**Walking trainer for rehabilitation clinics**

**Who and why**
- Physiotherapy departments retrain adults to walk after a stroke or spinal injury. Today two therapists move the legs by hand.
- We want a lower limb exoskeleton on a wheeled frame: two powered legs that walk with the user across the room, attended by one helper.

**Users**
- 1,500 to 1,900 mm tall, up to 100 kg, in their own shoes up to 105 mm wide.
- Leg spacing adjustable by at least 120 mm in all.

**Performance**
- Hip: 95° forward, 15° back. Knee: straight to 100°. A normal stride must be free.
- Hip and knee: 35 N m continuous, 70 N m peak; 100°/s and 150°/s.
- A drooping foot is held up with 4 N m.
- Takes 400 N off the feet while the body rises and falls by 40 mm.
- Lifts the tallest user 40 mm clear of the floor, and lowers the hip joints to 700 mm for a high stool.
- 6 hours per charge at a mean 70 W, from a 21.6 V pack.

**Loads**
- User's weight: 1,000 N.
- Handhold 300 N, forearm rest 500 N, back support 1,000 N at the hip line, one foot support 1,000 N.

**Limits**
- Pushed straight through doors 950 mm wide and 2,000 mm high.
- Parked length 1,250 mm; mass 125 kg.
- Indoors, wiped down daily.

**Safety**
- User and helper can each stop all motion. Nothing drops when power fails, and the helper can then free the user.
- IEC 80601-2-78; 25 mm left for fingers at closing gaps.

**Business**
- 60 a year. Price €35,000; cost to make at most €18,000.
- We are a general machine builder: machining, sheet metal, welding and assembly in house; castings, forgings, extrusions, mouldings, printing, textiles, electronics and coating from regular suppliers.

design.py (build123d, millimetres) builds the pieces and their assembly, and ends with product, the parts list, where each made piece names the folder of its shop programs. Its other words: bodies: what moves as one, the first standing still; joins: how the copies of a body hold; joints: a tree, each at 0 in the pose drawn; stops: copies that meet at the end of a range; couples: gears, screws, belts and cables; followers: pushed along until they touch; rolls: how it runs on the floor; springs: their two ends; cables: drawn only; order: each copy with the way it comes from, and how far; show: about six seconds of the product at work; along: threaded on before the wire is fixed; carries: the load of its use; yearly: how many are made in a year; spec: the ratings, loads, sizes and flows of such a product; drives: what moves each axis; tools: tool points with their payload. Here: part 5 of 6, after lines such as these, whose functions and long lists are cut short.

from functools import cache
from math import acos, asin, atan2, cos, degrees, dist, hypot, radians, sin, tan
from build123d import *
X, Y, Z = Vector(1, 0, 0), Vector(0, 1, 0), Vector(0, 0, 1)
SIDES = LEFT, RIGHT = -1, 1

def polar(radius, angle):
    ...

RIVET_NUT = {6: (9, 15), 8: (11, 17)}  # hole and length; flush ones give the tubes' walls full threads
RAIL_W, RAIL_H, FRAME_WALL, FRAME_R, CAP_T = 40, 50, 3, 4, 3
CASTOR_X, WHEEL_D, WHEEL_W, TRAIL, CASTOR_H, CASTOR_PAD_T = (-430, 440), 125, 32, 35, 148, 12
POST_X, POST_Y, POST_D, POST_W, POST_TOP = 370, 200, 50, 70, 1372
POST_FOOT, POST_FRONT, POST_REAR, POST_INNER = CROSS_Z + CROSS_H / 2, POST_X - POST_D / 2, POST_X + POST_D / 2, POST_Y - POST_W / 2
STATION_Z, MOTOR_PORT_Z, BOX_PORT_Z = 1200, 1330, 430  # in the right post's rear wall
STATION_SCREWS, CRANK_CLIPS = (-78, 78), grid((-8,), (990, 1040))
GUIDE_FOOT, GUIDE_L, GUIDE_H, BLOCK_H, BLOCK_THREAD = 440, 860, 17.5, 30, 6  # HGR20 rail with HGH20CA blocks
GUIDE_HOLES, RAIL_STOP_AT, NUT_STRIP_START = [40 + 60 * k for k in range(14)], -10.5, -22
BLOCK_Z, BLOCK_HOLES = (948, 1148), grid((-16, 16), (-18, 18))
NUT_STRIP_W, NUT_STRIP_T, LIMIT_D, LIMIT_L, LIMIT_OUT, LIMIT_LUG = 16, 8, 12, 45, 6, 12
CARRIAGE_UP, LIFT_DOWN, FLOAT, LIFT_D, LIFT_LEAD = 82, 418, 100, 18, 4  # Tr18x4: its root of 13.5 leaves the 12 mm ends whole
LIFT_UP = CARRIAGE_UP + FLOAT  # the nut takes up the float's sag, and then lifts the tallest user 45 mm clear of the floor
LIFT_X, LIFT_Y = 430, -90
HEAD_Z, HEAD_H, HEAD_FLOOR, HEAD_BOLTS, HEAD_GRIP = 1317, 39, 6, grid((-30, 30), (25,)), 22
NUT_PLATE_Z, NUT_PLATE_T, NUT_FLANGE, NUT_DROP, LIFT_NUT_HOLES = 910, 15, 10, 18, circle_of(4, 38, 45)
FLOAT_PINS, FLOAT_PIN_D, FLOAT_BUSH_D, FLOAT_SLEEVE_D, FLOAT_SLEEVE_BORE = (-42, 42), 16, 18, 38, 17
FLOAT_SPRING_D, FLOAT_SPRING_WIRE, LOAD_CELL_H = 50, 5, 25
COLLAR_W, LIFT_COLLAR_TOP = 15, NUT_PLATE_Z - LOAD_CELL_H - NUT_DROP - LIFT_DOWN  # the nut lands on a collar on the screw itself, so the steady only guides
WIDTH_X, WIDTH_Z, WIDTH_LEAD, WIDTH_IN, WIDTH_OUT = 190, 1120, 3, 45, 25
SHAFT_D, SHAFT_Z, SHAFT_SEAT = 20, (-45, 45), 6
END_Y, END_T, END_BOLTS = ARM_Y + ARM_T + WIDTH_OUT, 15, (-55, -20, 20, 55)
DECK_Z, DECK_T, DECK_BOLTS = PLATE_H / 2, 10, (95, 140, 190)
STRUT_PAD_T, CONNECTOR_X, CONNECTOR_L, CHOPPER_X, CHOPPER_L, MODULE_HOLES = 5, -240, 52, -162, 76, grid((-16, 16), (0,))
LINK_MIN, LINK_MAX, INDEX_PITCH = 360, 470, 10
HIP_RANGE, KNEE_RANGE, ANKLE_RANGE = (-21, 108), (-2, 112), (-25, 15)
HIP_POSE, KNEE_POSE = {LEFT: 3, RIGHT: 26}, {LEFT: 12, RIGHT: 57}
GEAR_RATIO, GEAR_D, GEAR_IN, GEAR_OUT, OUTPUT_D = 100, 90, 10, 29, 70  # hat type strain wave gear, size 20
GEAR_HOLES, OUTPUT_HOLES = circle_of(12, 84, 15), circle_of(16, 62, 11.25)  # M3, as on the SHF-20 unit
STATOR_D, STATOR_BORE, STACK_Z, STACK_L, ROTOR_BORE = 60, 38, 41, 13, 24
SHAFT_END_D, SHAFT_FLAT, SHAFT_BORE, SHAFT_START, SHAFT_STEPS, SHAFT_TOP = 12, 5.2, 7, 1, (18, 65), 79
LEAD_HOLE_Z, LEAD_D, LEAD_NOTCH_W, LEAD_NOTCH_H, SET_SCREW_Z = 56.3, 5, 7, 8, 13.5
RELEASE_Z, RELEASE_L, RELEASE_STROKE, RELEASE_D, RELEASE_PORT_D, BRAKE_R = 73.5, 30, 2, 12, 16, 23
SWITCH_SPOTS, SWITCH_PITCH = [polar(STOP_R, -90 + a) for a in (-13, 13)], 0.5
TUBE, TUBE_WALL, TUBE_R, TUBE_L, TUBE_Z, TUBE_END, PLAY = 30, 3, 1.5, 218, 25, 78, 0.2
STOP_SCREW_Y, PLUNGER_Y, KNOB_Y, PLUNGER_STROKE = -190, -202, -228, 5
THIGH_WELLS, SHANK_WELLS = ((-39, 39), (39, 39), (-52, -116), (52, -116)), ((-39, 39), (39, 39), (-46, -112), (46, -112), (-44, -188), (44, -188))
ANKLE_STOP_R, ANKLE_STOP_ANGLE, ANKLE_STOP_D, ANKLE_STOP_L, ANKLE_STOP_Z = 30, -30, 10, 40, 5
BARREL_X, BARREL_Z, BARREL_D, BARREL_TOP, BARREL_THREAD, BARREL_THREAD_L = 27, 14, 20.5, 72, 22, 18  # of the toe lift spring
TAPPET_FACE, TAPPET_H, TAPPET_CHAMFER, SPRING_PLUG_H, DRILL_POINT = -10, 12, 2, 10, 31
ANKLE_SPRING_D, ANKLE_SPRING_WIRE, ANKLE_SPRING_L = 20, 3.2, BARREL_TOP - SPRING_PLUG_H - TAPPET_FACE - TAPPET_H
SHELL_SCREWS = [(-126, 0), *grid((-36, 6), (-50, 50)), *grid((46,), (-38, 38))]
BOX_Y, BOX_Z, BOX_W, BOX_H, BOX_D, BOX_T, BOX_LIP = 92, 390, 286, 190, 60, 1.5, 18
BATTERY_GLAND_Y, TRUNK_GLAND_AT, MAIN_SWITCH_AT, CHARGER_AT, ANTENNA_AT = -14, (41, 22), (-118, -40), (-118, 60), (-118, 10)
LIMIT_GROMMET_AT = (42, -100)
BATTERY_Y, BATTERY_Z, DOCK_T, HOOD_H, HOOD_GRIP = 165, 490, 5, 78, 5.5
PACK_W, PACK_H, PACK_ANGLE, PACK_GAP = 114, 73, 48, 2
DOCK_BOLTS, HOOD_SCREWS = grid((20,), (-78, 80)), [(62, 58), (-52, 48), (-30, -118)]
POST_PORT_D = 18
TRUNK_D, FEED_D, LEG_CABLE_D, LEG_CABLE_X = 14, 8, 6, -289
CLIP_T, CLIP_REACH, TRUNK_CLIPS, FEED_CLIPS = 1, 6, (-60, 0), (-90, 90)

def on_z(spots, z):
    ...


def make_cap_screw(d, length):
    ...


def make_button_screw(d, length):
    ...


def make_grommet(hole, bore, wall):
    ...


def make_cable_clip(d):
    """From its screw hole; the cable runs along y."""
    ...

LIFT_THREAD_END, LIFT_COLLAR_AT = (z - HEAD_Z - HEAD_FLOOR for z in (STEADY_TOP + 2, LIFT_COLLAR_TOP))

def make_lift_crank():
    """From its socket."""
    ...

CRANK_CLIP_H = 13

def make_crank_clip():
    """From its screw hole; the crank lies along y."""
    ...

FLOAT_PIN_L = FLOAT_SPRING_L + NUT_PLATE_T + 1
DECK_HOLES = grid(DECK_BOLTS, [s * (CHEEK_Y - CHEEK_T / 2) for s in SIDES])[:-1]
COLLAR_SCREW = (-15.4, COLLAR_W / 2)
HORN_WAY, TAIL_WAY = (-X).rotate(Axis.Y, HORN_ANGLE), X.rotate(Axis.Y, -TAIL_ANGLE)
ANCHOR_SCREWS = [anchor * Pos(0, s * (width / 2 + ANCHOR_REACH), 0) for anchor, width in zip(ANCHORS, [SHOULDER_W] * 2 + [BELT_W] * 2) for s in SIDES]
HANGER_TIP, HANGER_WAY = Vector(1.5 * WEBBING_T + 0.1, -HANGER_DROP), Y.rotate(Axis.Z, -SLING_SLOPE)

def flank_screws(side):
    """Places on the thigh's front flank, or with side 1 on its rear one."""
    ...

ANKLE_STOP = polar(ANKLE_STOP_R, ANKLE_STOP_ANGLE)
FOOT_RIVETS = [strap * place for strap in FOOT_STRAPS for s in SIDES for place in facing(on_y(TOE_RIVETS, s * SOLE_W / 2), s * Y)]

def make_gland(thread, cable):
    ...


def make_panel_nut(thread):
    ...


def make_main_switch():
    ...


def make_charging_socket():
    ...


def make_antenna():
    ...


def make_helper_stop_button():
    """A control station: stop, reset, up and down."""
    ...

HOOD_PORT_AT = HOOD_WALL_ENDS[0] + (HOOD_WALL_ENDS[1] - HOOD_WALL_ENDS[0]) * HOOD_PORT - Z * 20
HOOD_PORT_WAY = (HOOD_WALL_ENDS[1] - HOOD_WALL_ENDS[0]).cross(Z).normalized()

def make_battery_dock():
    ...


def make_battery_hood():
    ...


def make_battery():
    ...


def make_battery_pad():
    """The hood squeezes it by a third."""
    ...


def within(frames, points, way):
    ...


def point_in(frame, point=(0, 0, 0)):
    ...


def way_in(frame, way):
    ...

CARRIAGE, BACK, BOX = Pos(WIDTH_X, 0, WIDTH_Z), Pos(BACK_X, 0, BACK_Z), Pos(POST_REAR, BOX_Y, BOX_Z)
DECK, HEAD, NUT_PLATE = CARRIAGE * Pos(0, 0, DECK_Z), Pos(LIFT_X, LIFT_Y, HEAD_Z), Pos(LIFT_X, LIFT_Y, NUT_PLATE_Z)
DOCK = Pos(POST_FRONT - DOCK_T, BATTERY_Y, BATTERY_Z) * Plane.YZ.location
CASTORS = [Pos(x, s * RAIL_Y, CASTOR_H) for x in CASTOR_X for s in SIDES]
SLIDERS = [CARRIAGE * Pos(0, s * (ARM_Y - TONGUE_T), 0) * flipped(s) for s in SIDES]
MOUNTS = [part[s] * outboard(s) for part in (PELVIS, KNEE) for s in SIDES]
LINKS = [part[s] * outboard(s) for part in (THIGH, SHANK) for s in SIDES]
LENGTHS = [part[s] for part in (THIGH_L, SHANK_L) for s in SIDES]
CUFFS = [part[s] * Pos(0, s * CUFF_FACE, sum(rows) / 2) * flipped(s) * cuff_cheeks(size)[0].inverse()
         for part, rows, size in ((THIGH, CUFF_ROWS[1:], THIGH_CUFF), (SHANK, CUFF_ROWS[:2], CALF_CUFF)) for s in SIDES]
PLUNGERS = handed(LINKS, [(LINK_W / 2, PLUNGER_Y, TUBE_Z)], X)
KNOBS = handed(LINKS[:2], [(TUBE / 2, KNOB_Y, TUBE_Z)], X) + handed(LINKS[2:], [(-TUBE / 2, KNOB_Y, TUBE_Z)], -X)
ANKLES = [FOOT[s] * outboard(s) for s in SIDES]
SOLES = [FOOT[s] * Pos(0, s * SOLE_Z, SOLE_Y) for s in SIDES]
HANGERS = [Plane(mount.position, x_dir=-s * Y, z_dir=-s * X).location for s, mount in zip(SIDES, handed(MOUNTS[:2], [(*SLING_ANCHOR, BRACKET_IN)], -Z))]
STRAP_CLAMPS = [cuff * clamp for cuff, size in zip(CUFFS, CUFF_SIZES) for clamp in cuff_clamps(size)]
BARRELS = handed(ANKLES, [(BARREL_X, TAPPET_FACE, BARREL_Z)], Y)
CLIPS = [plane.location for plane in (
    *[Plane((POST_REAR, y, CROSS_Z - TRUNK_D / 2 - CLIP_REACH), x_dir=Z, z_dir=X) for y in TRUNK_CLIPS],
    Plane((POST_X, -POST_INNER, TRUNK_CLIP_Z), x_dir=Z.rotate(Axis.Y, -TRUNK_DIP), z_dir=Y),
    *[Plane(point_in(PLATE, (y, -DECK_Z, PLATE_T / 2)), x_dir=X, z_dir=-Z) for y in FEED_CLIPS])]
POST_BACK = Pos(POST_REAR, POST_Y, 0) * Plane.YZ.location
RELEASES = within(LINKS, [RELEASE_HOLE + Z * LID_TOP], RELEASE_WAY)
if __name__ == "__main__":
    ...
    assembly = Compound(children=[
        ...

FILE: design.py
        BOX * Pos(BOX_D / 2, BATTERY_GLAND_Y, BOX_H / 2) * make_gland(16, 8),  # Battery gland-1
        BOX * Pos(BOX_D / 2, BATTERY_GLAND_Y, BOX_H / 2 - BOX_T - 4) * make_panel_nut(16),  # Battery gland nut-1
        BOX * Pos(*TRUNK_GLAND_AT, -BOX_H / 2) * Rot(180, 0, 0) * make_gland(20, TRUNK_D),  # Trunk gland-1
        BOX * Pos(*TRUNK_GLAND_AT, BOX_T - BOX_H / 2) * make_panel_nut(20),  # Trunk gland nut-1
        BOX * Pos(BOX_D + BOX_T, *MAIN_SWITCH_AT) * Plane.YZ.location * make_main_switch(),  # Main switch-1
        BOX * Pos(BOX_D + BOX_T, *CHARGER_AT) * Plane.YZ.location * make_charging_socket(),  # Charging socket-1
        BOX * Pos(BOX_D + BOX_T, *ANTENNA_AT) * Plane.YZ.location * make_antenna(),  # Antenna-1
        *[BOX * Pos(BOX_D - 4, *at) * Plane.YZ.location * make_panel_nut(8) for at in (CHARGER_AT, ANTENNA_AT)],  # Panel nut
        *[clip * make_cable_clip(TRUNK_D) for clip in CLIPS[:3]],  # Trunk clip
        *[clip * make_cable_clip(FEED_D) for clip in CLIPS[3:]],  # Feed clip
        *[clip * Pos(0, 0, 2 * CLIP_T) * make_button_screw(3, 8) for clip in CLIPS],  # Clip screw
        POST_BACK * Pos(0, STATION_Z) * make_grommet(11, 8.4, FRAME_WALL),  # Station grommet-1
        POST_BACK * Pos(0, STATION_Z) * make_helper_stop_button(),  # Helper stop button-1
        *[POST_BACK * Pos(*spot) * make_crank_clip() for spot in CRANK_CLIPS],  # Crank clip
        *[POST_BACK * Pos(*spot, 3) * make_button_screw(4, 8) for spot in [(0, STATION_Z + z) for z in STATION_SCREWS] + CRANK_CLIPS],  # Station screw
        Pos(POST_REAR + CRANK_CLIP_H, POST_Y + CRANK_CLIPS[1][0], CRANK_CLIPS[1][1] + 29) * Rot(Y=180) * make_lift_crank(),  # Lift crank-1
        Pos(POST_REAR + BOX_T, POST_Y, BOX_PORT_Z) * Plane.YZ.location * make_grommet(POST_PORT_D, 15, BOX_T + FRAME_WALL),  # Box grommet-1
        Pos(POST_REAR, POST_Y, MOTOR_PORT_Z) * Plane.YZ.location * make_grommet(POST_PORT_D, 15, FRAME_WALL),  # Post grommet-1
        *[p * make_grommet(11, 8.4, 3) for p in within([DOCK], [HOOD_PORT_AT], HOOD_PORT_WAY)],  # Hood grommet
        BOX * Pos(*LIMIT_GROMMET_AT, BOX_T - BOX_H / 2) * make_grommet(8, 3.2, BOX_T),  # Limit grommet-1
        DOCK * make_battery_dock(),  # Battery dock-1
        *[p * make_button_screw(6, 20) for p in within([DOCK], on_z(DOCK_BOLTS, 0), -Z)],  # Dock screw, thread lock
        DOCK * make_battery_pad(),  # Battery pad-1
        DOCK * Pos(0, 0, -PACK_GAP) * make_battery(),  # Battery-1
        DOCK * make_battery_hood(),  # Battery hood-1
        *[p * make_cap_screw(4, 10) for p in within([DOCK], on_z(HOOD_SCREWS, -HOOD_GRIP), -Z)],  # Hood screw
    ])


# ---------------------------------------------------------------- Product

STEEL, ALLOY, STRONG_ALLOY = "mild steel S235", "aluminium 6061-T6", "aluminium 7075-T6"
GREY, SILVER, BRIGHT, BLACK, COVER, CLOTH = "#6c7076 paint", "#c4c6ca paint", "aluminium", "#1c1d21 anodised", "#1e1f24 plastic", "#15151a plastic"
MADE = {
    (STEEL, GREY): ["Cross member", "Floor rail", "Nose cap", "Rail cap", "Castor pad"],
    (STEEL, SILVER): ["Left post", "Right post", "Top beam", "Post cap", "Front foot cheek", "Rear foot cheek"],
    ("steel DC01", "#b0b1b4 paint"): ["Control box", "Box lid"],
    (ALLOY, BRIGHT): ["Lift head", "Bearing spacer", "Screw steady", "Nut plate", "Carriage cheek", "Floating cheek", "Carriage plate", "Carriage deck", "Spine", "End plate", "Handwheel", "Left side arm", "Right side arm",
                      "Upright", "Strut", "Drive housing", "Drive lid", "Crush plug", "Thigh trim", "Shank trim", "Cap ring", "Cap disc", "Deck rib"],
    (ALLOY, BLACK): ["Slider", "Rest post", "Rest cap", "Thigh band", "Calf band", "Link tube", "Slide lid", "Left ankle block", "Right ankle block", "Battery dock", "Strap clamp"],
    (STRONG_ALLOY, BLACK): ["Left hip bracket", "Right hip bracket", "Left knee bracket", "Right knee bracket", "Link arm", "Left foot bracket", "Right foot bracket",
                            "Back plate", "Knee block", "Foot plate"],
    ("stainless steel 304", "stainless steel"): ["Back hoop", "Hoop plate"],
    ("structural steel S355", "chrome"): ["Handrail", "Saddle"],
    (STEEL, "zinc steel"): ["Nut strip"],
    ("alloy steel 42CrMo4", "steel"): ["Rotor shaft", "Ankle pin", "Ankle tappet"],
    ("brass C360", "brass"): ["Encoder spindle"],
    ("spring steel", "blackened steel"): ["Float spring", "Ankle spring"],
    ("acetal (POM)", "black plastic"): ["Liner", "Strut pad", "Float sleeve"],
    ("acetal (POM)", "#34353b plastic"): ["Rest cheek"],
    ("PA12", COVER): ["Guide handle", "Thigh cover", "Shank cover", "Left thigh shell", "Right thigh shell", "Left shank shell", "Right shank shell", "Foot shell"],
    ("PA6", COVER): ["Thigh cuff", "Calf cuff"],
    ("PA12", "#34353b plastic"): ["Forearm trough", "Battery hood"],
    ("foam", CLOTH): ["Back pad", "Forearm pad", "Thigh pad", "Calf pad", "Battery pad", "Cuff tongue", "Sling pad"],
    ("fabric", CLOTH): ["Shoulder strap", "Waist belt", "Seat sling", "Thigh strap", "Calf strap", "Toe strap", "Instep strap", "Cuff strap", "Shoulder tab", "Sling hanger"],
    ("rubber", "black rubber"): ["Tread"],
    ("FR4", "green plastic"): ["Encoder board", "Driver board", "Controller board"],
    ("PC", "clear"): ["Screw guard"],
}
# Every screw, stud and switch that is screwed into metal on the legs, lift, carriage and castors takes medium thread lock; it would crack the polycarbonate guard, whose screws have a dry nylon patch.
STANDARD = {
    "ISO4762 M10x70": ["Post bolt"], "ISO4762 M8x40": ["Head screw"], "ISO4762 M8x35": ["Spine screw", "Arm screw", "Handrail screw"], "ISO4762 M8x25": ["Float pin screw"], "ISO4762 M6x70": ["Knee screw"],
    "ISO4762 M6x35": ["Cheek screw", "End plate screw", "Steady screw"], "ISO4762 M6x20": ["Handle screw", "Rib screw"], "ISO4762 M6x16": ["Collar screw", "Lift collar screw"], "ISO4762 M5x45": ["Lift motor screw"], "ISO4762 M5x35": ["Rail stop screw"], "ISO4762 M5x25": ["Rest clamp screw"],
    "ISO4762 M5x20": ["Sleeve screw", "Lift nut screw", "Load cell screw", "Rail screw"], "ISO4762 M5x16": ["Block screw"], "ISO4762 M5x10": ["Slide stop screw"], "ISO4762 M4x16": ["Width nut screw"],
    "ISO4762 M4x10": ["Junction screw", "Hood screw"], "ISO4762 M3x30": ["Gear screw"], "ISO4762 M3x12": ["Drive lid screw", "Output screw"],
    "ISO7380 M8x30": ["Hip screw", "Upright screw"], "ISO7380 M8x20": ["Shaft screw", "Back screw, thread lock"], "ISO7380 M8x16": ["Float washer screw", "Ankle pin screw"], "ISO7380 M6x50": ["Strut front screw"],
    "ISO7380 M6x20": ["Deck screw", "Strut rear screw", "Foot plate screw", "Ankle block screw, thread lock", "Box screw, thread lock", "Dock screw, thread lock"], "ISO7380 M6x12": ["Anchor screw, thread lock"],
    "ISO7380 M6x16": ["Sling anchor screw, thread lock"], "ISO7380 M5x16": ["Trough screw, thread lock", "Guard screw, nylon patch"], "ISO10642 M5x20": ["Cuff screw, thread lock"], "ISO7380 M4x35": ["Module screw"], "ISO7380 M4x16": ["Shell screw"],
    "ISO7380 M4x8": ["Box lid screw, thread lock", "Station screw", "Bonding screw", "Contactor screw"], "ISO7380 M4x12": ["Strap clamp screw"], "ISO7380 M5x8": ["Hoop screw"],
    "ISO7380 M3x8": ["Encoder screw", "Driver screw", "Controller screw", "Clip screw"], "ISO10642 M4x12": ["Slide lid screw"], "ISO10642 M4x10": ["Foot shell screw"], "ISO10642 M3x16": ["Spindle screw"],
    "ISO4026 M6x8": ["Knee set screw"], "ISO4026 M5x10": ["Handwheel set screw"], "ISO4026 M3x6": ["Generator set screw"], "TAPPING 3.5x13": ["Cover screw", "Rest cheek screw"], "ISO7040 M12": ["Lift lock nut"],
    "TAPPING 2.9x9.5": ["Flank screw"], "RIVET 4x6": ["Toe rivet"], "STUD M4x10": ["Relay rail stud"], "ISO10511 M4": ["Relay rail nut"], "STANDOFF M4x6": ["Contactor standoff"],
    "INSERT M6x12": ["Handle insert"], "STANDOFF M3x8": ["Box standoff"], "CLINCH M4": ["Box nut"], "BEARING 6802": ["Rotor bearing outer ring", "Rotor bearing inner ring"],  # sealed, 2RS
    "ORING 53x1": ["Output O-ring"], "ORING 72x1": ["Housing O-ring"], "MAGNET 6x2.5": ["Output encoder magnet"], "SWITCH rocker": ["Main switch"], "JACK 5.5x2.1": ["Charging socket"],
}
BRIGHT_SCREWS = ("Cover screw", "Flank screw", "Rest cheek screw", "Foot shell screw", "Knee screw", "Bonding screw")
PITCH = {3: 0.5, 4: 0.7, 5: 0.8, 6: 1, 8: 1.25, 12: 1.75, 16: 1.5, 20: 1.5}


def thread(male, d, z0, z1, spots=((0, 0),), pitch=None):
    return [{"male": male, "d": d, "pitch": pitch or PITCH[d], "from": [x, y, z0], "to": [x, y, z1]} for x, y in spots]


def tapped(d, points, depth):
    return [{"male": False, "d": d, "pitch": PITCH[d], "from": list(point), "to": list(Vector(point) + depth)} for point in points]


def unit(name, material, finish, grams, threads=()):
    return {"bought": name, "material": material, "finish": finish, "grams": grams, **({"threads": threads} if threads else {})}


CASTOR = "medical swivel castor 125 mm, 120 kg, urethane tread, total lock pedal, M12 stem"
GEAR = "strain wave reducer SHF-20-100, hat type, with crossed roller output bearing"
MOTOR = "frameless brushless motor 60 x 13, 21.6 V 200 W, 0.06 N m/A, 0.6 N m rated, 1.6 N m peak, 3400 rpm"
BRAKE = "spring applied brake 18 V 8 W, 1 N m, with hold-to-release button, spring returned, 30 N"
LIFT_MOTOR = "bevel gear motor 21.6 V 150 W, 4.5 N m at 240 rpm, back-drivable, hollow shaft, with encoder, suppression and spring applied brake 18 V 8 W, 10 N m at the output, with sprung hand release"
LIFT_SCREW = "lead screw Tr18x4 with flanged bronze nut and safety nut, ends machined"
WIDTH_SCREW = "lead screw Tr14x3, left and right hand, with two flanged bronze nuts, ends machined"
THRUST = "double row angular contact bearing 3201-2RS, 12 x 32 x 15.9"
PLUNGER = "spring index plunger M8, long body, 5 mm pin"
BOUGHT = {
    "Castor stem": unit(CASTOR, "steel", "zinc steel", 130, thread(True, 12, 0, 14)),
    "Castor fork": unit(CASTOR, "steel", "#4d7f94 paint", 330),  # its brake pedal is drawn as one with it
    "Castor wheel": unit(CASTOR, "PA6", "#9a9c98 plastic", 320),
    "Rivet nut": unit("knurled steel rivet nut M6, flush head", "steel", "zinc steel", 3, thread(False, 6, -7, -RIVET_NUT[6][1])),
    "Head rivet nut": unit("knurled steel rivet nut M8, flush head", "steel", "zinc steel", 5, thread(False, 8, -7, -RIVET_NUT[8][1])),
    "Lift limit switch": unit("photoelectric proximity sensor M12, set between 10 and 100 mm, NPN, 10 to 30 V, 20 mA", "brass", "nickel", 18, thread(True, LIMIT_D, 0, LIMIT_L - 7, pitch=1)),
    "Limit nut": unit("sensor nut M12 x 1", "brass", "nickel", 3, thread(False, LIMIT_D, 0, 4, pitch=1)),
    "Stop pin": unit("hardened dowel pin ISO 8734, 8 m6 x 32", "bearing steel 100Cr6", "steel", 12),
    "Ankle stop pin": unit("hardened dowel pin ISO 8734, 10 m6 x 40", "bearing steel 100Cr6", "steel", 24),
    "Lift rail": unit("profile rail HGR20, 860 mm", "steel", "steel", 1900),
    "Lift block": unit("profile rail block HGH20CA", "steel", "steel", 300, thread(False, 5, BLOCK_H, BLOCK_H - BLOCK_THREAD, BLOCK_HOLES)),
    "Lift buffer": unit("urethane buffer 20 x 30, 90 Shore A, 2 kN, with M6 x 18 stud", "TPU", "black rubber", 18, thread(True, 6, 0, 18)),
    "Lift bearing outer ring": unit(THRUST, "steel", "steel", 38),
    "Lift bearing inner ring": unit(THRUST, "steel", "steel", 20),
    "Lift screw": unit(LIFT_SCREW, "steel", "chrome", 1480, thread(True, 12, 15, HEAD_H - HEAD_FLOOR - 1) + thread(True, LIFT_D, LIFT_COLLAR_AT + 2, LIFT_THREAD_END, pitch=LIFT_LEAD)),
    "Lift collar": unit("threaded clamping collar Tr18x4, 40 x 15", "steel", "blackened steel", 105, thread(False, LIFT_D, 0, COLLAR_W, pitch=LIFT_LEAD) + tapped(6, [(-0.8, *COLLAR_SCREW)], -X * 14)),
    "Lift nut": unit(LIFT_SCREW, "bronze", "bronze", 200),
    "Load cell": unit("flange load cell 3 kN, through bore, with CAN amplifier, 10 to 30 V, 40 mA", "stainless steel", "stainless steel", 230,
                      thread(False, 5, 0, -12, LIFT_NUT_HOLES) + thread(False, 5, -LOAD_CELL_H, 12 - LOAD_CELL_H, LIFT_NUT_HOLES)),
    "Float pin": unit("hardened and ground shaft 16 h6 x 281, both ends tapped M8", "steel", "chrome", 430, thread(False, 8, 0, -20) + thread(False, 8, -FLOAT_PIN_L, 20 - FLOAT_PIN_L)),
    "Block sleeve": unit("hardened and ground spacer sleeve 8 f7 x 5.3 x 15", "steel", "steel", 3),
    "Rail stop": unit("round urethane stop 20 x 24 on a steel sleeve for M5", "steel", "black rubber", 19),
    "Lift crank": unit("hand crank 60 mm with 8 mm hexagon socket", "steel", "zinc steel", 170),
    "Crank clip": unit("snap clip for 10 mm rod", "PA6", "black plastic", 1.5),
    "Lift motor": unit(LIFT_MOTOR, "steel", "black paint", 1950),
    "Lift motor output": unit(LIFT_MOTOR, "steel", "steel", 150),
    "Steady bush": unit("flanged plain bearing 12 x 14 x 15", "acetal (POM)", "dark grey plastic", 1),
    "Float bush": unit("flanged plain bearing 16 x 18 x 9", "acetal (POM)", "dark grey plastic", 1),
    "Width bush": unit("flanged plain bearing 10 x 12 x 15", "acetal (POM)", "dark grey plastic", 1),
    "Ankle bush": unit("flanged PTFE lined bush 20 x 23 x 15", "bronze", "bronze", 15),
    "Slider bush": unit("wrapped PTFE lined bush 20 x 23 x 20", "bronze", "bronze", 15),
    "Float washer": unit("wide washer ISO 7093, 8.4 x 24 x 2", "steel", "zinc steel", 6),
    "Ankle washer": unit("wide washer 8.4 x 30 x 2", "steel", "zinc steel", 10),
    "Box washer": unit("wide washer ISO 7093, 6.4 x 18 x 1.6", "steel", "zinc steel", 3),
    "Guard washer": unit("wide washer ISO 7093, 5.3 x 15 x 1.2", "steel", "zinc steel", 1.5),
    "Stop collar": unit("clamping shaft collar 20 x 40 x 15", "aluminium", "black paint", 40, tapped(6, [(-0.8, *COLLAR_SCREW)], -X * 14)),
    "Width shaft": unit("hardened and ground shaft 20 h6 x 632, both ends tapped M8", "steel", "chrome", 1540,
                        [hole for s in SIDES for hole in thread(False, 8, s * (END_Y + SHAFT_SEAT), s * (END_Y + SHAFT_SEAT - 20))]),
    "Width screw": unit(WIDTH_SCREW, "steel", "steel", 640),
    "Width nut": unit(WIDTH_SCREW, "bronze", "bronze", 88),
    "Junction box": unit("power and CAN distributor, 30 V 40 A, with four keyed sockets and a 15 A fuse for each leg", "PA6", "black plastic", 140),
    "Leg connector": unit("keyed power and CAN connector in a surface housing, 24 V 30 A", "aluminium", "#77797d paint", 110, thread(False, 4, 0, 14, MODULE_HOLES)),
    "Braking chopper": unit("shunt regulator for braking energy, 27 V 10 A", "aluminium", "#3a3b40 paint", 130, thread(False, 4, 0, 14, MODULE_HOLES)),
    "Grip": unit("handlebar grip sleeve 25 x 34", "rubber", "#5a626e plastic", 60),
    "Horn cap": unit("bar end plug 34 mm for 25 x 4 tube", "rubber", "black plastic", 8),
    "Handrail plug": unit("end plug with cable hole for 25 x 4 tube", "rubber", "light grey plastic", 4),
    "User stop button": unit("bar end emergency stop button for 25 x 4 tube, 2 NC, 24 V 2 A", "PA6", "black plastic", 28),

    "Helper stop button": unit("control station: emergency stop 2 NC, reset, and hold-to-run up and down buttons, 24 V 2 A", "PA6", "#c9cbcf plastic", 130),
    # Each buckle parts between its straps; it is drawn shut, as one piece
    "Belt buckle": unit("two-catch safety buckle, locked under load, 15 kN, with two adjusters for 75 mm webbing, forged aluminium", "aluminium", "black plastic", 230),
    "Sling buckle": unit("two-catch safety buckle, locked under load, 9 kN, with two adjusters for 38 mm webbing, forged aluminium", "aluminium", "black plastic", 70),
    "Shoulder buckle": unit("side release buckle with two adjusters for 38 mm webbing, 9 kN", "aluminium", "black plastic", 55),
    "Cuff buckle": unit("quick release buckle with two adjusters for 100 mm webbing", "PA6", "#2a2b31 plastic", 75),
    "Toe buckle": unit("lever buckle with two adjusters for 38 mm webbing", "PA6", "black plastic", 20),
    "Strap anchor": unit("webbing anchor bridge for 38 mm, 10 kN, holes 54 apart", "steel", "blackened steel", 38),
    "Belt anchor": unit("webbing anchor bridge for 75 mm, 10 kN, holes 91 apart", "steel", "blackened steel", 56),
    "Pad tape": unit("self-adhesive hook and loop tape 50 x 400", "fabric", "black plastic", 14),
    "Strap washer": unit("wide washer ISO 7093, 4.3 x 12 x 1", "steel", "zinc steel", 0.8),
    "Stop buffer": unit("urethane buffer 6 x 6, 90 Shore A", "TPU", "#c98a1c plastic", 0.2),
    "Circular spline": unit(GEAR, "steel", "steel", 340, thread(False, 3, 0, 6.5, OUTPUT_HOLES)),
    "Flexspline": unit(GEAR, "steel", "steel", 345),
    "Wave generator": unit(GEAR, "steel", "steel", 115, tapped(3, [(0, 11, SET_SCREW_Z)], Y * (SHAFT_FLAT - 11))),
    "Output seal": unit("lip seal 70 x 77 x 3, NBR", "rubber NBR", "black rubber", 4),
    "Stator": unit(MOTOR, "steel", "copper", 205),
    "Rotor": unit(MOTOR, "steel", "blackened steel", 68),
    "Preload washer": unit("wave washer for bearing 6802", "spring steel", "blackened steel", 0.3),
    "Brake": unit(BRAKE, "steel", "blackened steel", 125),
    "Brake release button": unit(BRAKE, "steel", "blackened steel", 6),
    "Brake disc": unit(BRAKE, "steel", "steel", 20),
    "Rotor encoder magnet": unit("axial nonius pole ring 30 mm, 32 and 31 pole pairs, on a steel hub of 10 mm bore", "steel", "blackened steel", 8),
    "Encoder standoff": unit("hexagon standoff M3 x 12, male and female", "brass", "brass", 2, thread(True, 3, 0, -8) + thread(False, 3, 12, 5)),
    "Travel switch": unit("inductive limit switch M5 x 0.5, 1 mm on all metals, 10 to 30 V, 10 mA", "stainless steel", "stainless steel", 6, thread(True, 5, 0, 26, pitch=SWITCH_PITCH)),
    "Thermal pad": unit("thermal pad 44 x 26 x 3, 5 W/mK", "silicone", "#7fa3c4 plastic", 10),
    "Index plunger": unit(PLUNGER, "steel", "blackened steel", 20, thread(True, 8, 0, -7.5)),
    "Index pin": unit(PLUNGER, "steel", "blackened steel", 12),
    "Clamp knob": unit("star knob screw M8 x 34 with brass tip", "steel", "black plastic", 24, thread(True, 8, 0, 34)),
    "Spring plug": unit("hexagon socket plug M22 x 1.5 x 10 with locking patch", "steel", "blackened steel", 24, thread(True, BARREL_THREAD, 0, -SPRING_PLUG_H, pitch=1.5)),
    "Trim tape": unit("double sided acrylic foam tape 38 x 1.1", "foam", "dark grey plastic", 4),
    "Cover grommet": unit("slit rubber grommet for a 10 mm hole", "rubber", "black rubber", 0.6),
    "Lead bush": unit("slit silicone bush for a 5 mm lead in a 7 x 8 notch", "silicone", "black rubber", 0.2),
    "Post grommet": unit("rubber grommet for an 18 mm hole in 3 mm", "rubber", "black rubber", 1),
    "Limit grommet": unit("rubber grommet for an 8 mm hole", "rubber", "black rubber", 0.4),
    **dict.fromkeys(("Hood grommet", "Station grommet"), unit("rubber grommet for an 11 mm hole", "rubber", "black rubber", 0.6)),
    "Box grommet": unit("rubber grommet for an 18 mm hole in 4.5 mm", "rubber", "black rubber", 1),
    "Safety relay": unit("two channel safety relay for top hat rail, 22.5 mm, 12 V 2.4 W, force guided 2 NO and 1 NC of 6 A, monitored manual reset, push-in terminals", "PA6", "yellow plastic", 210),
    "Contactor": unit("sealed DC contactor 50 A, with NC mirror contact, suppressed coil 12 V 3.6 W", "PA6", "black plastic", 130),
    "Relay rail": unit("slotted top hat rail EN 60715, 35 x 7.5, 50 mm", "steel", "zinc steel", 17),
    "Relay end stop": unit("snap-on end stop for top hat rail, 5 mm", "PA6", "light grey plastic", 5),
    "Battery gland": unit("cable gland M16 for 8 mm cable", "PA6", "black plastic", 6, thread(True, 16, 0, -8)),
    "Battery gland nut": unit("lock nut M16 x 1.5", "PA6", "black plastic", 1, thread(False, 16, 0, 4)),
    "Trunk gland": unit("cable gland M20 for 14 mm cable", "PA6", "black plastic", 9, thread(True, 20, 0, -8)),
    "Trunk gland nut": unit("lock nut M20 x 1.5", "PA6", "black plastic", 1, thread(False, 20, 0, 4)),
    "Antenna": unit("stub antenna 2.4 GHz with M8 stud and U.FL lead", "ABS", "black plastic", 12, thread(True, 8, 0, -8, pitch=1)),
    "Trunk clip": unit("cable P-clip 14 mm", "PA6", "black plastic", 1),
    "Feed clip": unit("cable P-clip 8 mm", "PA6", "black plastic", 1),
    "Panel nut": unit("panel nut M8 x 1", "brass", "nickel", 2, thread(False, 8, 0, 4, pitch=1)),
    "Battery": unit("lithium ion battery 21.6 V 21 Ah, 454 Wh, 60 A, with protection board, thermistor and keyed socket", "ABS", "blue plastic", 1900),
}


def numbers(name, count=1, k=0):
    """The k-th set of count copies."""
    return [f"{name}-{k * count + n + 1}" for n in range(count)]


def kit(k, *names):
    """The k-th set of each piece; a name, or a name and how many belong to one set."""
    return [copy for name in names for copy in numbers(*((name, 1) if isinstance(name, str) else name), k)]


def one(name, k):
    return f"{name}-{k + 1}"


def own(name, k):
    """The left or right piece of a mirrored pair."""
    return f"{HANDS[k % 2].capitalize()} {name}-1"


HANDS = ["left", "right"]
LIMBS = ["Thigh", "Thigh", "Shank", "Shank"]
GIRTHS = ["Thigh", "Thigh", "Calf", "Calf"]
AXES = [f"{hand} {axis}" for axis in ("hip", "knee") for hand in HANDS]
LINK_BODIES = [f"{hand} {link}" for link in ("thigh", "shank") for hand in HANDS]
TUBE_BODIES = [f"{link} tube" for link in LINK_BODIES]
MOUNT_BODIES = ["left arm", "right arm", *TUBE_BODIES[:2]]
BRACKETS = [own(f"{axis.split()[1]} bracket", k) for k, axis in enumerate(AXES)]
SHELLS = [own(f"{limb.lower()} shell", k) for k, limb in enumerate(LIMBS)]
GROMMETS = [["Cover grommet-1", "Cover grommet-5"], ["Cover grommet-2", "Cover grommet-6"], ["Cover grommet-3"], ["Cover grommet-4"]]
COVER_SCREWS = [numbers("Cover screw", len(THIGH_WELLS), k) for k in range(2)] + [[one("Cover screw", 2 * len(THIGH_WELLS) + k * len(SHANK_WELLS) + n) for n in range(len(SHANK_WELLS))] for k in range(2)]
FLANK_SCREWS = [numbers("Flank screw", 2, k) for k in range(2)] + [[], []]
HORN_ENDS = ["User stop button-1", "Horn cap-1"]
RIVET_NUT_SEATS = [(numbers("Head rivet nut", 2), "Top beam-1", X), (numbers("Rivet nut", 2), "Top beam-1", -Z), (numbers("Rivet nut", 2, 1), "Left post-1", X),
                   (numbers("Rivet nut", 4, 1), "Right post-1", X), (numbers("Rivet nut", 2, 4), "Right post-1", -X)]
CORNERS = [f"{end} {hand}" for end in ("front", "rear") for hand in HANDS]

bodies = {
    "frame": ["Cross member-1"],
    "lift screw": kit(0, "Lift screw", "Lift bearing inner ring", "Lift lock nut", "Lift motor output", "Lift collar", "Lift collar screw"),
    "lift nut": kit(0, "Nut plate", "Load cell", ("Load cell screw", 4), "Lift nut", ("Lift nut screw", 4), ("Float bush", 2), ("Float sleeve", 2)),
    "carriage": kit(0, "Carriage plate", "Carriage cheek", "Floating cheek", ("Cheek screw", 6), ("Lift block", 4), ("Block screw", 8), ("Block sleeve", 8), ("Sleeve screw", 8),
                    "Carriage deck", ("Deck screw", len(DECK_HOLES)), "Deck rib", ("Rib screw", 2), ("Float pin", 2), ("Float pin screw", 2), ("Float spring", 2), ("Float washer", 2), ("Float washer screw", 2), "Guide handle",
                    ("Handle insert", 3), ("Handle screw", 3), "Junction box", ("Junction screw", 2), "Spine", ("Spine screw", 4), ("End plate", 2), ("End plate screw", 8), ("Width bush", 2),
                    ("Width shaft", 2), ("Shaft screw", 4), ("Stop collar", 2), ("Collar screw", 2), "Back plate", ("Back screw, thread lock", 3), "Back pad", "Back hoop", "Hoop plate", ("Hoop screw", 4),
                    ("Pad tape", 2), ("Strap anchor", 2), ("Belt anchor", 2), ("Anchor screw, thread lock", len(ANCHOR_SCREWS)), ("Shoulder tab", 2), ("Shoulder buckle", 2),
                    ("Shoulder strap", 2), ("Waist belt", 2), "Belt buckle", ("Feed clip", 2)) + numbers("Clip screw", len(CLIPS))[3:],
    "handwheel": kit(0, "Width screw", "Handwheel", "Handwheel set screw"),
}
joins = [
    *[[one(a, k), one(b, k), "weld"] for k in range(2) for a, b in (("Nose cap", "Floor rail"), ("Rail cap", "Floor rail"))],  # MIG fillets throughout
    *[[one("Floor rail", k), "Cross member-1", "weld"] for k in range(2)],
    *[[one("Castor pad", k), one("Floor rail", k % 2), "weld"] for k in range(4)],
    *[[piece, own("post", k), "weld"] for k in range(2) for piece in ["Top beam-1", *kit(k, "Post cap", "Front foot cheek", "Rear foot cheek")]],
    ["Lift bearing outer ring-1", "Lift head-1", "press"], ["Lift bearing inner ring-1", "Lift screw-1", "press"], ["Steady bush-1", "Screw steady-1", "press"],
    *[[bush, "Nut plate-1", "press"] for bush in numbers("Float bush", 2)],
    *[[insert, "Guide handle-1", "press"] for insert in numbers("Handle insert", 3)],  # knurled and melted in
    *[[collar, "Width shaft-1", "clamp"] for collar in numbers("Stop collar", 2)], ["Lift collar-1", "Lift screw-1", "clamp"],
    *[[tape, piece, "glue"] for tape in numbers("Pad tape", 2) for piece in kit(0, "Back pad", "Back plate")],  # the tape's halves part, so the pad comes off for cleaning
    ["User stop button-1", "Handrail-1", "glue"], ["Horn cap-1", "Handrail-2", "press"],
    ["Back hoop-1", "Hoop plate-1", "weld"], *[[saddle, one("Handrail", k), "weld"] for k in range(2) for saddle in numbers("Saddle", 2, k)],  # TIG
    *[[nut, tube, "crimp"] for nuts, tube, _ in RIVET_NUT_SEATS for nut in nuts],
    *[[one("Shoulder strap", k), one("Waist belt", 1 - k), "sew"] for k in range(2)],
    *[[*kit(k, *pair), "sew"] for k in range(2) for pair in (("Sling pad", "Seat sling"), ("Seat sling", "Sling hanger"))],
    *[[piece, "Control box-1", "press"] for piece in kit(0, ("Box standoff", 4), ("Box nut", 6), ("Contactor standoff", 4), ("Relay rail stud", 2))],  # self-clinching
    *[[piece, "Relay rail-1", "snap"] for piece in kit(0, "Safety relay", ("Relay end stop", 2))],
    *[["Lift crank-1", clip, "snap"] for clip in numbers("Crank clip", 2)], ["Main switch-1", "Box lid-1", "snap"], ["Battery pad-1", "Battery dock-1", "glue"],
]
joints = [
    {"name": "lift", "type": "slide", "on": "frame", "moves": "lift nut", "at": NUT_PLATE.position, "axis": Z, "range": [-LIFT_DOWN, LIFT_UP],
     "after": {"float": -FLOAT}},  # at the top the user's weight or the buffers have closed the float; at the foot it opens again, once the carriage stands on its rail stops
    {"name": "lift screw", "type": "hinge", "on": "frame", "moves": "lift screw", "at": point_in(HEAD, (0, 0, 14)), "axis": Z},
    {"name": "float", "type": "slide", "on": "lift nut", "moves": "carriage", "at": [LIFT_X, LIFT_Y, WIDTH_Z + DECK_Z], "axis": Z, "range": [-FLOAT, 0],
     "after": {"lift": FLOAT / 2}},  # with the lift lower, the feet reach the floor first
    {"name": "handwheel", "type": "hinge", "on": "carriage", "moves": "handwheel", "at": CARRIAGE.position, "axis": Y, "range": [-WIDTH_IN * 360 / WIDTH_LEAD, WIDTH_OUT * 360 / WIDTH_LEAD]},
]
stops = [
    {"joint": "lift", "at": LIFT_UP, "between": ["Carriage deck-1", "Lift buffer-1"]},  # through the float's sleeves; at both ends a limit switch stops the motor first
    {"joint": "lift", "at": -LIFT_DOWN, "between": ["Lift nut-1", "Lift collar-1"]},
    {"joint": "float", "at": 0, "between": ["Float bush-1", "Float washer-1"]},
    {"joint": "float", "at": -FLOAT, "between": ["Carriage deck-1", "Float sleeve-1"]},
]
couples = [{"follows": "lift screw", "drive": "lift", "ratio": -360 / LIFT_LEAD, "between": ["Lift screw-1", "Lift nut-1"], "unit": True}]
drives = [{"joint": "lift", "by": ["Lift motor-1", "Lift motor output-1"], "rated": 2000, "peak": 3000, "speed": 15, "brake": True}]  # the crank turns screw and motor while the brake's lever is held
followers = []
springs = [{"copy": one("Float spring", k), "from": ["lift nut", point_in(NUT_PLATE, (x, 0, NUT_PLATE_T))], "to": ["carriage", [LIFT_X + x, LIFT_Y, WIDTH_Z + DECK_Z]]} for k, x in enumerate(FLOAT_PINS)]

for k, (corner, castor) in enumerate(zip(CORNERS, CASTORS)):
    bodies[f"{corner} fork"], bodies[f"{corner} wheel"] = kit(k, "Castor fork"), kit(k, "Castor wheel")
    joints += [{"name": f"{corner} swivel", "type": "hinge", "on": "frame", "moves": f"{corner} fork", "at": point_in(castor, (0, 0, -11)), "axis": Z},
               {"name": f"{corner} wheel", "type": "hinge", "on": f"{corner} fork", "moves": f"{corner} wheel", "at": point_in(castor, (-TRAIL, 0, WHEEL_D / 2 - CASTOR_H)), "axis": Y}]

for k, (hand, s) in enumerate(zip(HANDS, SIDES)):
    bodies[f"{hand} arm"] = [own("side arm", k), *kit(k, "Slider", ("Slider bush", 4), "Width nut", ("Width nut screw", 2), ("Arm screw", 4), "Upright", ("Upright screw", 4), "Strut", "Strut pad",
                             ("Strut rear screw", 2), ("Strut front screw", 2), ("Hip screw", 3), "Handrail", "Grip", "Handrail plug", ("Saddle", 2), ("Handrail screw", 2), ("Rest post", 2),
                             ("Rest cap", 2), ("Rest clamp screw", 4), "Forearm trough", ("Trough screw, thread lock", 4), ("Rest cheek", 2), ("Rest cheek screw", 4), "Forearm pad",
                             "Leg connector", "Braking chopper", ("Module screw", 4), ("Sling anchor screw, thread lock", 2), "Sling hanger", "Seat sling", "Sling buckle", "Sling pad"),
                             one("Strap anchor", k + 2), HORN_ENDS[k]]
    joints.append({"name": f"{hand} width", "type": "slide", "on": "carriage", "moves": f"{hand} arm", "at": point_in(SLIDERS[k], (0, 0, 35)), "axis": s * Y, "range": [-WIDTH_IN, WIDTH_OUT]})
    couples.append({"follows": f"{hand} width", "drive": "handwheel", "ratio": WIDTH_LEAD / 360, "between": [one("Width nut", k), "Width screw-1"], "unit": True})
    stops += [{"joint": f"{hand} width", "at": -WIDTH_IN, "between": kit(k, "Slider", "Stop collar")}, {"joint": f"{hand} width", "at": WIDTH_OUT, "between": kit(k, "Slider", "End plate")}]
    joins += [[bush, one("Slider", k), "press"] for bush in numbers("Slider bush", 4, k)]
    joins += [[*kit(k, a, b), how] for a, b, how in (("Width bush", "End plate", "press"), ("Grip", "Handrail", "glue"),
                                                     ("Handrail plug", "Handrail", "press"), ("Forearm pad", "Forearm trough", "glue"))]

for k, (axis, link, tube, mount) in enumerate(zip(AXES, LINK_BODIES, TUBE_BODIES, MOUNT_BODIES)):
    s, limb, girth = SIDES[k % 2], LIMBS[k], GIRTHS[k]
    (low, high), pose, turn, speed = (HIP_RANGE, HIP_POSE[s], Y, 120) if k < 2 else (KNEE_RANGE, KNEE_POSE[s], -Y, 180)
    bodies[mount] += [BRACKETS[k], *kit(k, "Circular spline", "Output O-ring", ("Output screw", len(OUTPUT_HOLES)), ("Stop buffer", 2), "Encoder spindle", "Spindle screw", "Output encoder magnet")]
    bodies[link] = [*kit(k, "Link arm", "Flexspline", "Output seal", "Housing O-ring", ("Gear screw", len(GEAR_HOLES)), "Drive housing", "Lead bush", "Stator", ("Rotor bearing outer ring", 2), "Preload washer", "Drive lid",
                         ("Drive lid screw", 4), "Brake", ("Encoder standoff", 3), "Encoder board", ("Encoder screw", 3), "Stop pin", ("Travel switch", 2), "Thermal pad", "Driver board",
                         ("Driver screw", 4), ("Liner", 2), "Slide lid", ("Slide lid screw", 8), "Slide stop screw", "Index plunger", "Clamp knob", ("Shell screw", 4), "Cap ring",
                         "Cap disc", "Trim tape", ("Cuff screw, thread lock", 4), "Cuff buckle", "Cuff strap", "Cuff tongue", ("Strap clamp", 2), ("Strap clamp screw", 6)),
                    SHELLS[k], *GROMMETS[k], *COVER_SCREWS[k], *FLANK_SCREWS[k], *kit(k % 2, f"{limb} cover", f"{limb} trim", f"{girth} cuff", f"{girth} band", f"{girth} pad", f"{girth} strap")]
    bodies[f"{axis} rotor"] = kit(k, "Rotor shaft", "Rotor", ("Rotor bearing inner ring", 2), "Wave generator", "Generator set screw", "Brake disc", "Rotor encoder magnet")
    bodies[f"{link} pin"], bodies[f"{axis} release"] = kit(k, "Index pin"), kit(k, "Brake release button")
    bodies[tube] = kit(k, "Link tube") + (kit(k, "Knee block", "Crush plug", ("Knee screw", 2), ("Knee set screw", 2)) if k < 2 else [])
    joints += [
        # Walking clears the frame; beyond it the controller limits knee flexion while the hip is extended, or the heel meets battery hood or post
        {"name": axis, "type": "hinge", "on": mount, "moves": link, "at": point_in(LINKS[k], (0, 0, 19)), "axis": turn, "range": [low - pose, high - pose]},
        {"name": f"{axis} rotor", "type": "hinge", "on": link, "moves": f"{axis} rotor", "at": point_in(LINKS[k], (0, 0, STACK_Z)), "axis": turn},
        {"name": f"{link} pin", "type": "slide", "on": link, "moves": f"{link} pin", "at": PLUNGERS[k].position, "axis": way_in(PLUNGERS[k], Z), "range": [0, PLUNGER_STROKE],
         "holds_by": kit(k, "Index plunger", "Index pin")},
        {"name": f"{axis} release", "type": "slide", "on": link, "moves": f"{axis} release", "at": RELEASES[k].position, "axis": way_in(RELEASES[k], -Z), "range": [0, RELEASE_STROKE],
         "holds_by": kit(k, "Brake", "Brake release button")},
        {"name": f"{link} length", "type": "slide", "on": link, "moves": tube, "at": point_in(LINKS[k], (0, PLUNGER_Y, TUBE_Z)), "axis": way_in(LINKS[k], -Y),
         "range": [LINK_MIN - LENGTHS[k], LINK_MAX - LENGTHS[k]], "after": {"lift": FLOAT / 2, f"{link} pin": PLUNGER_STROKE}, "holds_by": kit(k, "Clamp knob", "Link tube")},  # the index pin bears the load
    ]
    stops += [{"joint": f"{link} length", "at": end - LENGTHS[k], "between": kit(k, "Link tube", "Slide stop screw")} for end in (LINK_MIN, LINK_MAX)]
    stops += [{"joint": f"{link} pin", "at": end, "between": kit(k, "Index pin", "Index plunger")} for end in (0, PLUNGER_STROKE)]
    stops += [{"joint": f"{axis} release", "at": end, "between": kit(k, "Brake release button", "Brake")} for end in (0, RELEASE_STROKE)]
    couples.append({"follows": f"{axis} rotor", "drive": axis, "ratio": -GEAR_RATIO - 1, "between": kit(k, "Wave generator", "Flexspline"), "unit": True})  # the stator turns with the flexspline, against the circular spline
    drives.append({"joint": axis, "by": kit(k, "Stator", "Rotor"), "rated": 40, "peak": 82, "speed": speed, "brake": True})
    joins += [[*kit(k, a, b), how] for a, b, how in (("Stator", "Drive housing", "glue"), ("Rotor", "Rotor shaft", "glue"), ("Rotor encoder magnet", "Rotor shaft", "glue"),
                                                     ("Output encoder magnet", "Encoder spindle", "glue"), ("Output seal", "Flexspline", "press"), ("Stop pin", "Link arm", "press"),
                                                     ("Thermal pad", "Link arm", "glue"), ("Lead bush", "Drive housing", "glue"))]  # stop pins are m6 in H7 and also take retaining compound
    joins += [[inner, one("Rotor shaft", k), "press"] for inner in numbers("Rotor bearing inner ring", 2, k)]
    joins.append([one("Rotor bearing outer ring", 2 * k + 1), one("Drive lid", k), "glue"])  # bonded under preload
    joins += [[buffer, BRACKETS[k], "glue"] for buffer in numbers("Stop buffer", 2, k)]
    joins += [[trim, one(f"{limb} cover", k % 2), "glue"] for trim in kit(k, "Trim tape", "Cap ring", "Cap disc")] + [[one(f"{limb} trim", k % 2), one("Trim tape", k), "glue"]]
    joins += [[*kit(k % 2, f"{girth} pad", f"{girth} band"), "glue"], [*kit(k, "Cuff tongue", "Cuff strap"), "sew"]]

for k, hand in enumerate(HANDS):
    tube, foot, tappet, block = TUBE_BODIES[k + 2], f"{hand} foot", f"{hand} tappet", own("ankle block", k)
    bodies[tube] += [block, *kit(k, ("Ankle block screw, thread lock", 2), ("Ankle bush", 2), "Spring plug", "Ankle spring")]
    bodies[tappet] = kit(k, "Ankle tappet")
    bodies[foot] = [own("foot bracket", k), *kit(k, "Ankle stop pin", "Ankle pin", "Ankle washer", "Ankle pin screw", "Foot plate", ("Foot plate screw", 4), "Tread",
                                                 "Foot shell", ("Foot shell screw", len(SHELL_SCREWS)), ("Toe strap", 2), ("Instep strap", 2), ("Toe buckle", 2), ("Strap washer", 8), ("Toe rivet", 8))]
    joints += [{"name": f"{hand} ankle", "type": "hinge", "on": tube, "moves": foot, "at": point_in(ANKLES[k], (0, 0, 20)), "axis": Y, "range": ANKLE_RANGE, "holds_by": "load"},  # the spring holds a user's foot level
               {"name": tappet, "type": "slide", "on": tube, "moves": tappet, "at": BARRELS[k].position, "axis": way_in(BARRELS[k], Z),
                "range": [0, polar(ANKLE_STOP_R, ANKLE_STOP_ANGLE - ANKLE_RANGE[0])[1] - ANKLE_STOP[1]]}]
    followers.append({"joint": tappet, "between": kit(k, "Ankle tappet", "Ankle stop pin"), "toward": -1})
    stops += [{"joint": f"{hand} ankle", "at": end, "between": [block, one("Ankle stop pin", k)]} for end in ANKLE_RANGE]
    springs.append({"copy": one("Ankle spring", k), "from": [tappet, point_in(BARRELS[k], (0, 0, TAPPET_H))], "to": [tube, point_in(BARRELS[k], (0, 0, TAPPET_H + ANKLE_SPRING_L))]})
    joins += [[bush, block, "press"] for bush in numbers("Ankle bush", 2, k)]
    joins += [*[[pin, own("foot bracket", k), "press"] for pin in kit(k, "Ankle pin", "Ankle stop pin")], [*kit(k, "Tread", "Foot plate"), "glue"]]


def put(copies, way=None, travel=100, **more):
    return {"put": [copies] if isinstance(copies, str) else copies, **({"from": way, "travel": travel} if way is not None else {}), **more}


def group(name, steps, way, travel=100, **more):
    """Built aside, then put in as one."""
    return [{"group": name, "steps": steps}, put(f"@{name}", way, travel, **more)]


def frame_steps():
    rails = [step for k, s in enumerate(SIDES) for step in (put(one("Nut strip", k), -Z, 1100), put(one("Lift rail", k), -s * Y, 50), put(numbers("Rail screw", len(GUIDE_HOLES), k), -s * Y, 40))]
    return [
        put("Cross member-1"),
        *[put(one("Floor rail", k), s * Y) for k, s in enumerate(SIDES)],
        put(numbers("Nose cap", 2), -X), put(numbers("Rail cap", 2), X), put(numbers("Castor pad", 4), -Z),
        *group("portal", [put("Top beam-1"), *[put(own("post", k), s * Y) for k, s in enumerate(SIDES)], put(numbers("Post cap", 2), Z),
                          put(numbers("Front foot cheek", 2), -X), put(numbers("Rear foot cheek", 2), X),  # welded while bolted to their own cross member
                          *[put(nuts, way, 30) for nuts, _, way in RIVET_NUT_SEATS], *rails], Z),
        put(numbers("Post bolt", 4), X),
        *[put(kit(k, "Castor stem", "Castor fork", "Castor wheel"), -Z) for k in range(4)],
        put(numbers("Lift buffer", 2), -Z),
    ]


def lift_steps():
    return [
        *[put(block, -Z, z - GUIDE_FOOT + 50) for block, z in reversed(list(zip(numbers("Lift block", 4), BLOCK_Z * 2)))],
        *[put(copy, -s * Y, 40) for k, s in enumerate(SIDES) for copy in kit(k, "Rail stop", "Rail stop screw")],
        put("Carriage cheek-1", -X, 200), put(numbers("Block screw", 8), Y, 40),
        put("Floating cheek-1", -X, 200), put(numbers("Block sleeve", 8), -Y, 40), put(numbers("Sleeve screw", 8), -Y, 40),
        *group("carriage plate", [put("Carriage plate-1"), put("Junction box-1", X), put(numbers("Junction screw", 2), X), put("Spine-1", -X), put(numbers("Spine screw", 4), X)], -X),
        put(numbers("Cheek screw", 6), -X),
        *group("deck", [put("Guide handle-1"), put(numbers("Handle insert", 3), -Z), put("Carriage deck-1", -Z), put(numbers("Handle screw", 3), -Z), put("Deck rib-1", Z), put(numbers("Rib screw", 2), -Z)],
               None, path=[Z * 20, X * -400]),
        put(numbers("Deck screw", len(DECK_HOLES)), Z, 40),
        put(numbers("Float pin", 2), -Z), put(numbers("Float pin screw", 2), Z, 40),
        *group("float", [put("Nut plate-1"), put(numbers("Float bush", 2), -Z), put("Load cell-1", -Z), put(numbers("Load cell screw", 4), Z), put("Lift nut-1", -Z), put(numbers("Lift nut screw", 4), -Z),
                         put(numbers("Float sleeve", 2), Z, 300), put(numbers("Float spring", 2), Z, 300)],
               -Z, 300),  # nuts on M8 studs in the pins draw it up against the springs
        put(numbers("Float washer", 2), -Z), put(numbers("Float washer screw", 2), -Z),
        put("Lift screw-1", Z, 950),  # screwed down through its nut
        put("Lift head-1", Z), put(numbers("Head screw", 2), X),
        put(kit(0, "Lift bearing outer ring", "Lift bearing inner ring"), Z), put("Lift lock nut-1", Z), put("Bearing spacer-1", Z),
        put(kit(0, "Lift motor", "Lift motor output"), Z), put(numbers("Lift motor screw", 4), Z),
        put("Lift collar-1", -Z, 60), put("Lift collar screw-1", X, 40),
        *group("steady", [put("Screw steady-1"), put("Steady bush-1", Z)], -Z, 60), put(numbers("Steady screw", 2), X),
        *[step for k, way in enumerate((Z, -Z)) for step in (put(one("Lift limit switch", k), way, 60), put(one("Limit nut", 2 * k), -way, 20), put(one("Limit nut", 2 * k + 1), way, 50))],
        put("Screw guard-1", X, 150), put(numbers("Guard washer", 4), X, 30), put(numbers("Guard screw, nylon patch", 4), X, 30),
    ]


def width_steps():
    steps = [put(numbers("Width shaft", 2), -Y, 660), put("Width screw-1", -Y, 660)]
    for k, s in enumerate(SIDES):
        out, bushes = s * Y, numbers("Slider bush", 4, k)
        steps += [
            put(one("Stop collar", k), out, 200), put(one("Collar screw", k), -Z),
            *group(f"{HANDS[k]} slider", [put(one("Slider", k)), put(bushes[:2], -out), put(bushes[2:], out), put(one("Width nut", k), -out), put(numbers("Width nut screw", 2, k), -out),
                                          put(own("side arm", k), out), put(numbers("Arm screw", 4, k), -out), put(one("Upright", k), out), put(numbers("Upright screw", 4, k), out)],
                   out, 200),  # the width screw winds both on together
            *group(f"{HANDS[k]} end plate", [put(one("End plate", k)), put(one("Width bush", k), -out)], out),
            put(numbers("End plate screw", 4, k), X, 60), put(numbers("Shaft screw", 2, k), out),
        ]
    return [*steps, put("Handwheel-1", -Y), put("Handwheel set screw-1", Z)]


def foot_steps(k):
    out, up = SIDES[k] * Y, way_in(ANKLES[k], Y)
    inner, outer = numbers("Ankle bush", 2, k)
    tray = [put(one("Foot shell", k))]
    for buckle, strap in zip(numbers("Toe buckle", 2, k), ("Toe strap", "Instep strap")):
        tray += group(f"{HANDS[k]} {strap.lower()}", [put(buckle), put(numbers(strap, 2, k), in_place="threaded")], up)
    for place, washer, rivet in zip(FOOT_RIVETS, numbers("Strap washer", 8, k), numbers("Toe rivet", 8, k)):
        tray += [put(copy, way_in(SOLES[k] * place, Z), 20) for copy in (washer, rivet)]
    return [
        put(own("ankle block", k)), put(inner, -out), put(outer, out),
        *group(f"{HANDS[k]} foot bracket", [put(own("foot bracket", k)), put(one("Ankle pin", k), out), put(one("Ankle stop pin", k), -out)], out),
        put(one("Ankle washer", k), -out), put(one("Ankle pin screw", k), -out), *[put(copy, up) for copy in kit(k, "Ankle tappet", "Ankle spring", "Spring plug")],
        *group(f"{HANDS[k]} sole", [put(one("Foot plate", k)), *group(f"{HANDS[k]} tray", tray, up), put(numbers("Foot shell screw", len(SHELL_SCREWS), k), up, 20), put(one("Tread", k), -up)], -out),
        put(numbers("Foot plate screw", 4, k), -up),
    ]


def cuff_steps(k):
    front, girth, n = way_in(CUFFS[k], -X), GIRTHS[k], k % 2
    straps = [put(one("Cuff buckle", k)), put([one("Cuff strap", k), one(f"{girth} strap", n)], in_place="threaded"), put(one("Cuff tongue", k), -front, 30)]
    steps = [put(one(f"{girth} cuff", n)), put(one(f"{girth} band", n), front, 160), *group(f"{AXES[k]} strap", straps, way_in(CUFFS[k], Y), 160)]
    for m in (2 * k, 2 * k + 1):
        steps += [put(copies, way_in(STRAP_CLAMPS[m], Z), 30) for copies in (one("Strap clamp", m), numbers("Strap clamp screw", 3, m))]
    return steps


def link_steps(k):
    """A joint drive with the link that it moves, its bracket, covers and cuff."""
    out, up, n = SIDES[k % 2] * Y, way_in(LINKS[k], Y), k % 2
    axis, limb, girth = AXES[k], LIMBS[k], GIRTHS[k]
    bearings = [kit(2 * k + end, "Rotor bearing outer ring", "Rotor bearing inner ring") for end in range(2)]
    foot = [*group(f"{HANDS[n]} foot", foot_steps(n), -up), put(numbers("Ankle block screw, thread lock", 2, n), out)] if k > 1 else []
    return [
        put(one("Drive housing", k)), put(one("Link arm", k), out), put(one("Stator", k), out), put(one("Lead bush", k), out),
        *group(f"{axis} rotor", [put(one("Rotor shaft", k)), put(one("Rotor", k), out), put(bearings[0], -out), put(bearings[1], out)], out),
        put(one("Preload washer", k), out), put(one("Drive lid", k), out), put(numbers("Drive lid screw", 4, k), out),
        put(kit(k, "Brake", "Brake disc", "Brake release button"), out), put(numbers("Encoder standoff", 3, k), out), put(one("Rotor encoder magnet", k), out),
        put(one("Wave generator", k), -out), put(one("Generator set screw", k), up),
        put(one("Housing O-ring", k), -out), put(kit(k, "Flexspline", "Circular spline"), -out), put(one("Output seal", k), -out), put(numbers("Gear screw", len(GEAR_HOLES), k), -out),
        put(one("Stop pin", k), -out), put(numbers("Travel switch", 2, k), -out),
        put(one("Encoder board", k), out), put(numbers("Encoder screw", 3, k), out),
        put(one("Thermal pad", k), out), put(one("Driver board", k), out), put(numbers("Driver screw", 4, k), out),
        put(numbers("Liner", 2, k), -out), put(one("Link tube", k), -out), put(one("Slide lid", k), -out), put(numbers("Slide lid screw", 8, k), -out), put(one("Slide stop screw", k), out),
        put(SHELLS[k], -out), put(numbers("Shell screw", 4, k), -out), put(GROMMETS[k], out, 20),
        put(kit(k, "Index plunger", "Index pin"), way_in(PLUNGERS[k], Z)), put(one("Clamp knob", k), way_in(KNOBS[k], Z)),
        *foot,
        put(one("Output O-ring", k), -out),
        *group(f"{axis} bracket", [put(BRACKETS[k]), put(numbers("Stop buffer", 2, k), out), put(one("Encoder spindle", k), out), put(one("Spindle screw", k), -out),
                                   put(one("Output encoder magnet", k), out)], -out, 120),
        put(numbers("Output screw", len(OUTPUT_HOLES), k), -out),
        put(one(f"{limb} cover", n), out), put(COVER_SCREWS[k], out), put(kit(k, "Cap ring", "Cap disc", "Trim tape"), out), put(one(f"{limb} trim", n), out),
        *[put(screw, way_in(LINKS[k], place.z_dir), 30) for screw, place in zip(FLANK_SCREWS[k], flank_screws(SIDES[n]))],
        *group(f"{axis} cuff", cuff_steps(k), -out), put(numbers("Cuff screw, thread lock", 4, k), -out, 40), put(one(f"{girth} pad", n), up, 160),
    ]


def side_steps(k):
    out, hand = SIDES[k] * Y, HANDS[k]
    return [
        *group(f"{hand} handrail", [put(one("Handrail", k)), put(numbers("Saddle", 2, k), -Z), put(one("Grip", k), along=one("Handrail", k)), put(HORN_ENDS[k], HORN_WAY), put(one("Handrail plug", k), TAIL_WAY),
                                    put(numbers("Rest post", 2, k), Z), put(numbers("Rest cap", 2, k), -Z), put(numbers("Rest clamp screw", 4, k), -Z), put(one("Forearm trough", k), Z),
                                    put(numbers("Trough screw, thread lock", 4, k), Z), put(one("Forearm pad", k), Z),
                                    *[put(copies, s * Y, 30) for n, s in enumerate(SIDES, 2 * k) for copies in (one("Rest cheek", n), numbers("Rest cheek screw", 2, n))]], Z),
        put(numbers("Handrail screw", 2, k), -Z),
        *group(f"{hand} thigh", link_steps(k), -Z, 200), put(numbers("Hip screw", 3, k), -out, 50),
        put(one("Crush plug", k), way_in(LINKS[k], -Y)), put(one("Knee block", k), -out, 40),
        *group(f"{hand} shank", link_steps(k + 2), way_in(LINKS[k], -Y), 50), put(numbers("Knee screw", 2, k), out), put(numbers("Knee set screw", 2, k), way_in(MOUNTS[k + 2], X), 30),
        put(one("Strut", k), -Z, 25), put(numbers("Strut rear screw", 2, k), out), put(numbers("Strut front screw", 2, k), out), put(one("Strut pad", k), out),
        put(kit(k, "Leg connector", "Braking chopper"), out), put(numbers("Module screw", 4, k), -Z),
    ]


def back_steps():
    return [
        *group("back", [
            put("Back plate-1"), *group("hoop", [put("Hoop plate-1"), put("Back hoop-1", X)], X, 30), put(numbers("Hoop screw", 4), X, 30),
            put(kit(0, ("Strap anchor", 2), ("Belt anchor", 2)), X, 30), put(numbers("Anchor screw, thread lock", len(ANCHOR_SCREWS)), X, 30),  # each anchor is slid into its strap's eye first
        ], -X),
        put(numbers("Back screw, thread lock", 3), -X), put(numbers("Pad tape", 2), -X), put("Back pad-1", -X),
        put("Belt buckle-1", -X), put(numbers("Waist belt", 2), in_place="threaded"),
        put(numbers("Shoulder buckle", 2), -X), put(numbers("Shoulder tab", 2), in_place="threaded"), put(numbers("Shoulder strap", 2), in_place="threaded"),
    ]


def sling_steps(k):
    inboard, up = -SIDES[k] * Y, way_in(HANGERS[k], HANGER_WAY)
    return [put(one("Strap anchor", k + 2), inboard, 30), put(numbers("Sling anchor screw, thread lock", 2, k), inboard, 30),
            put(one("Sling hanger", k), in_place="threaded"),  # it is sewn shut round anchor and sling before the anchor is screwed on
            put(one("Sling buckle", k), Z), put(one("Seat sling", k), in_place="threaded"), put(one("Sling pad", k), up, 60)]
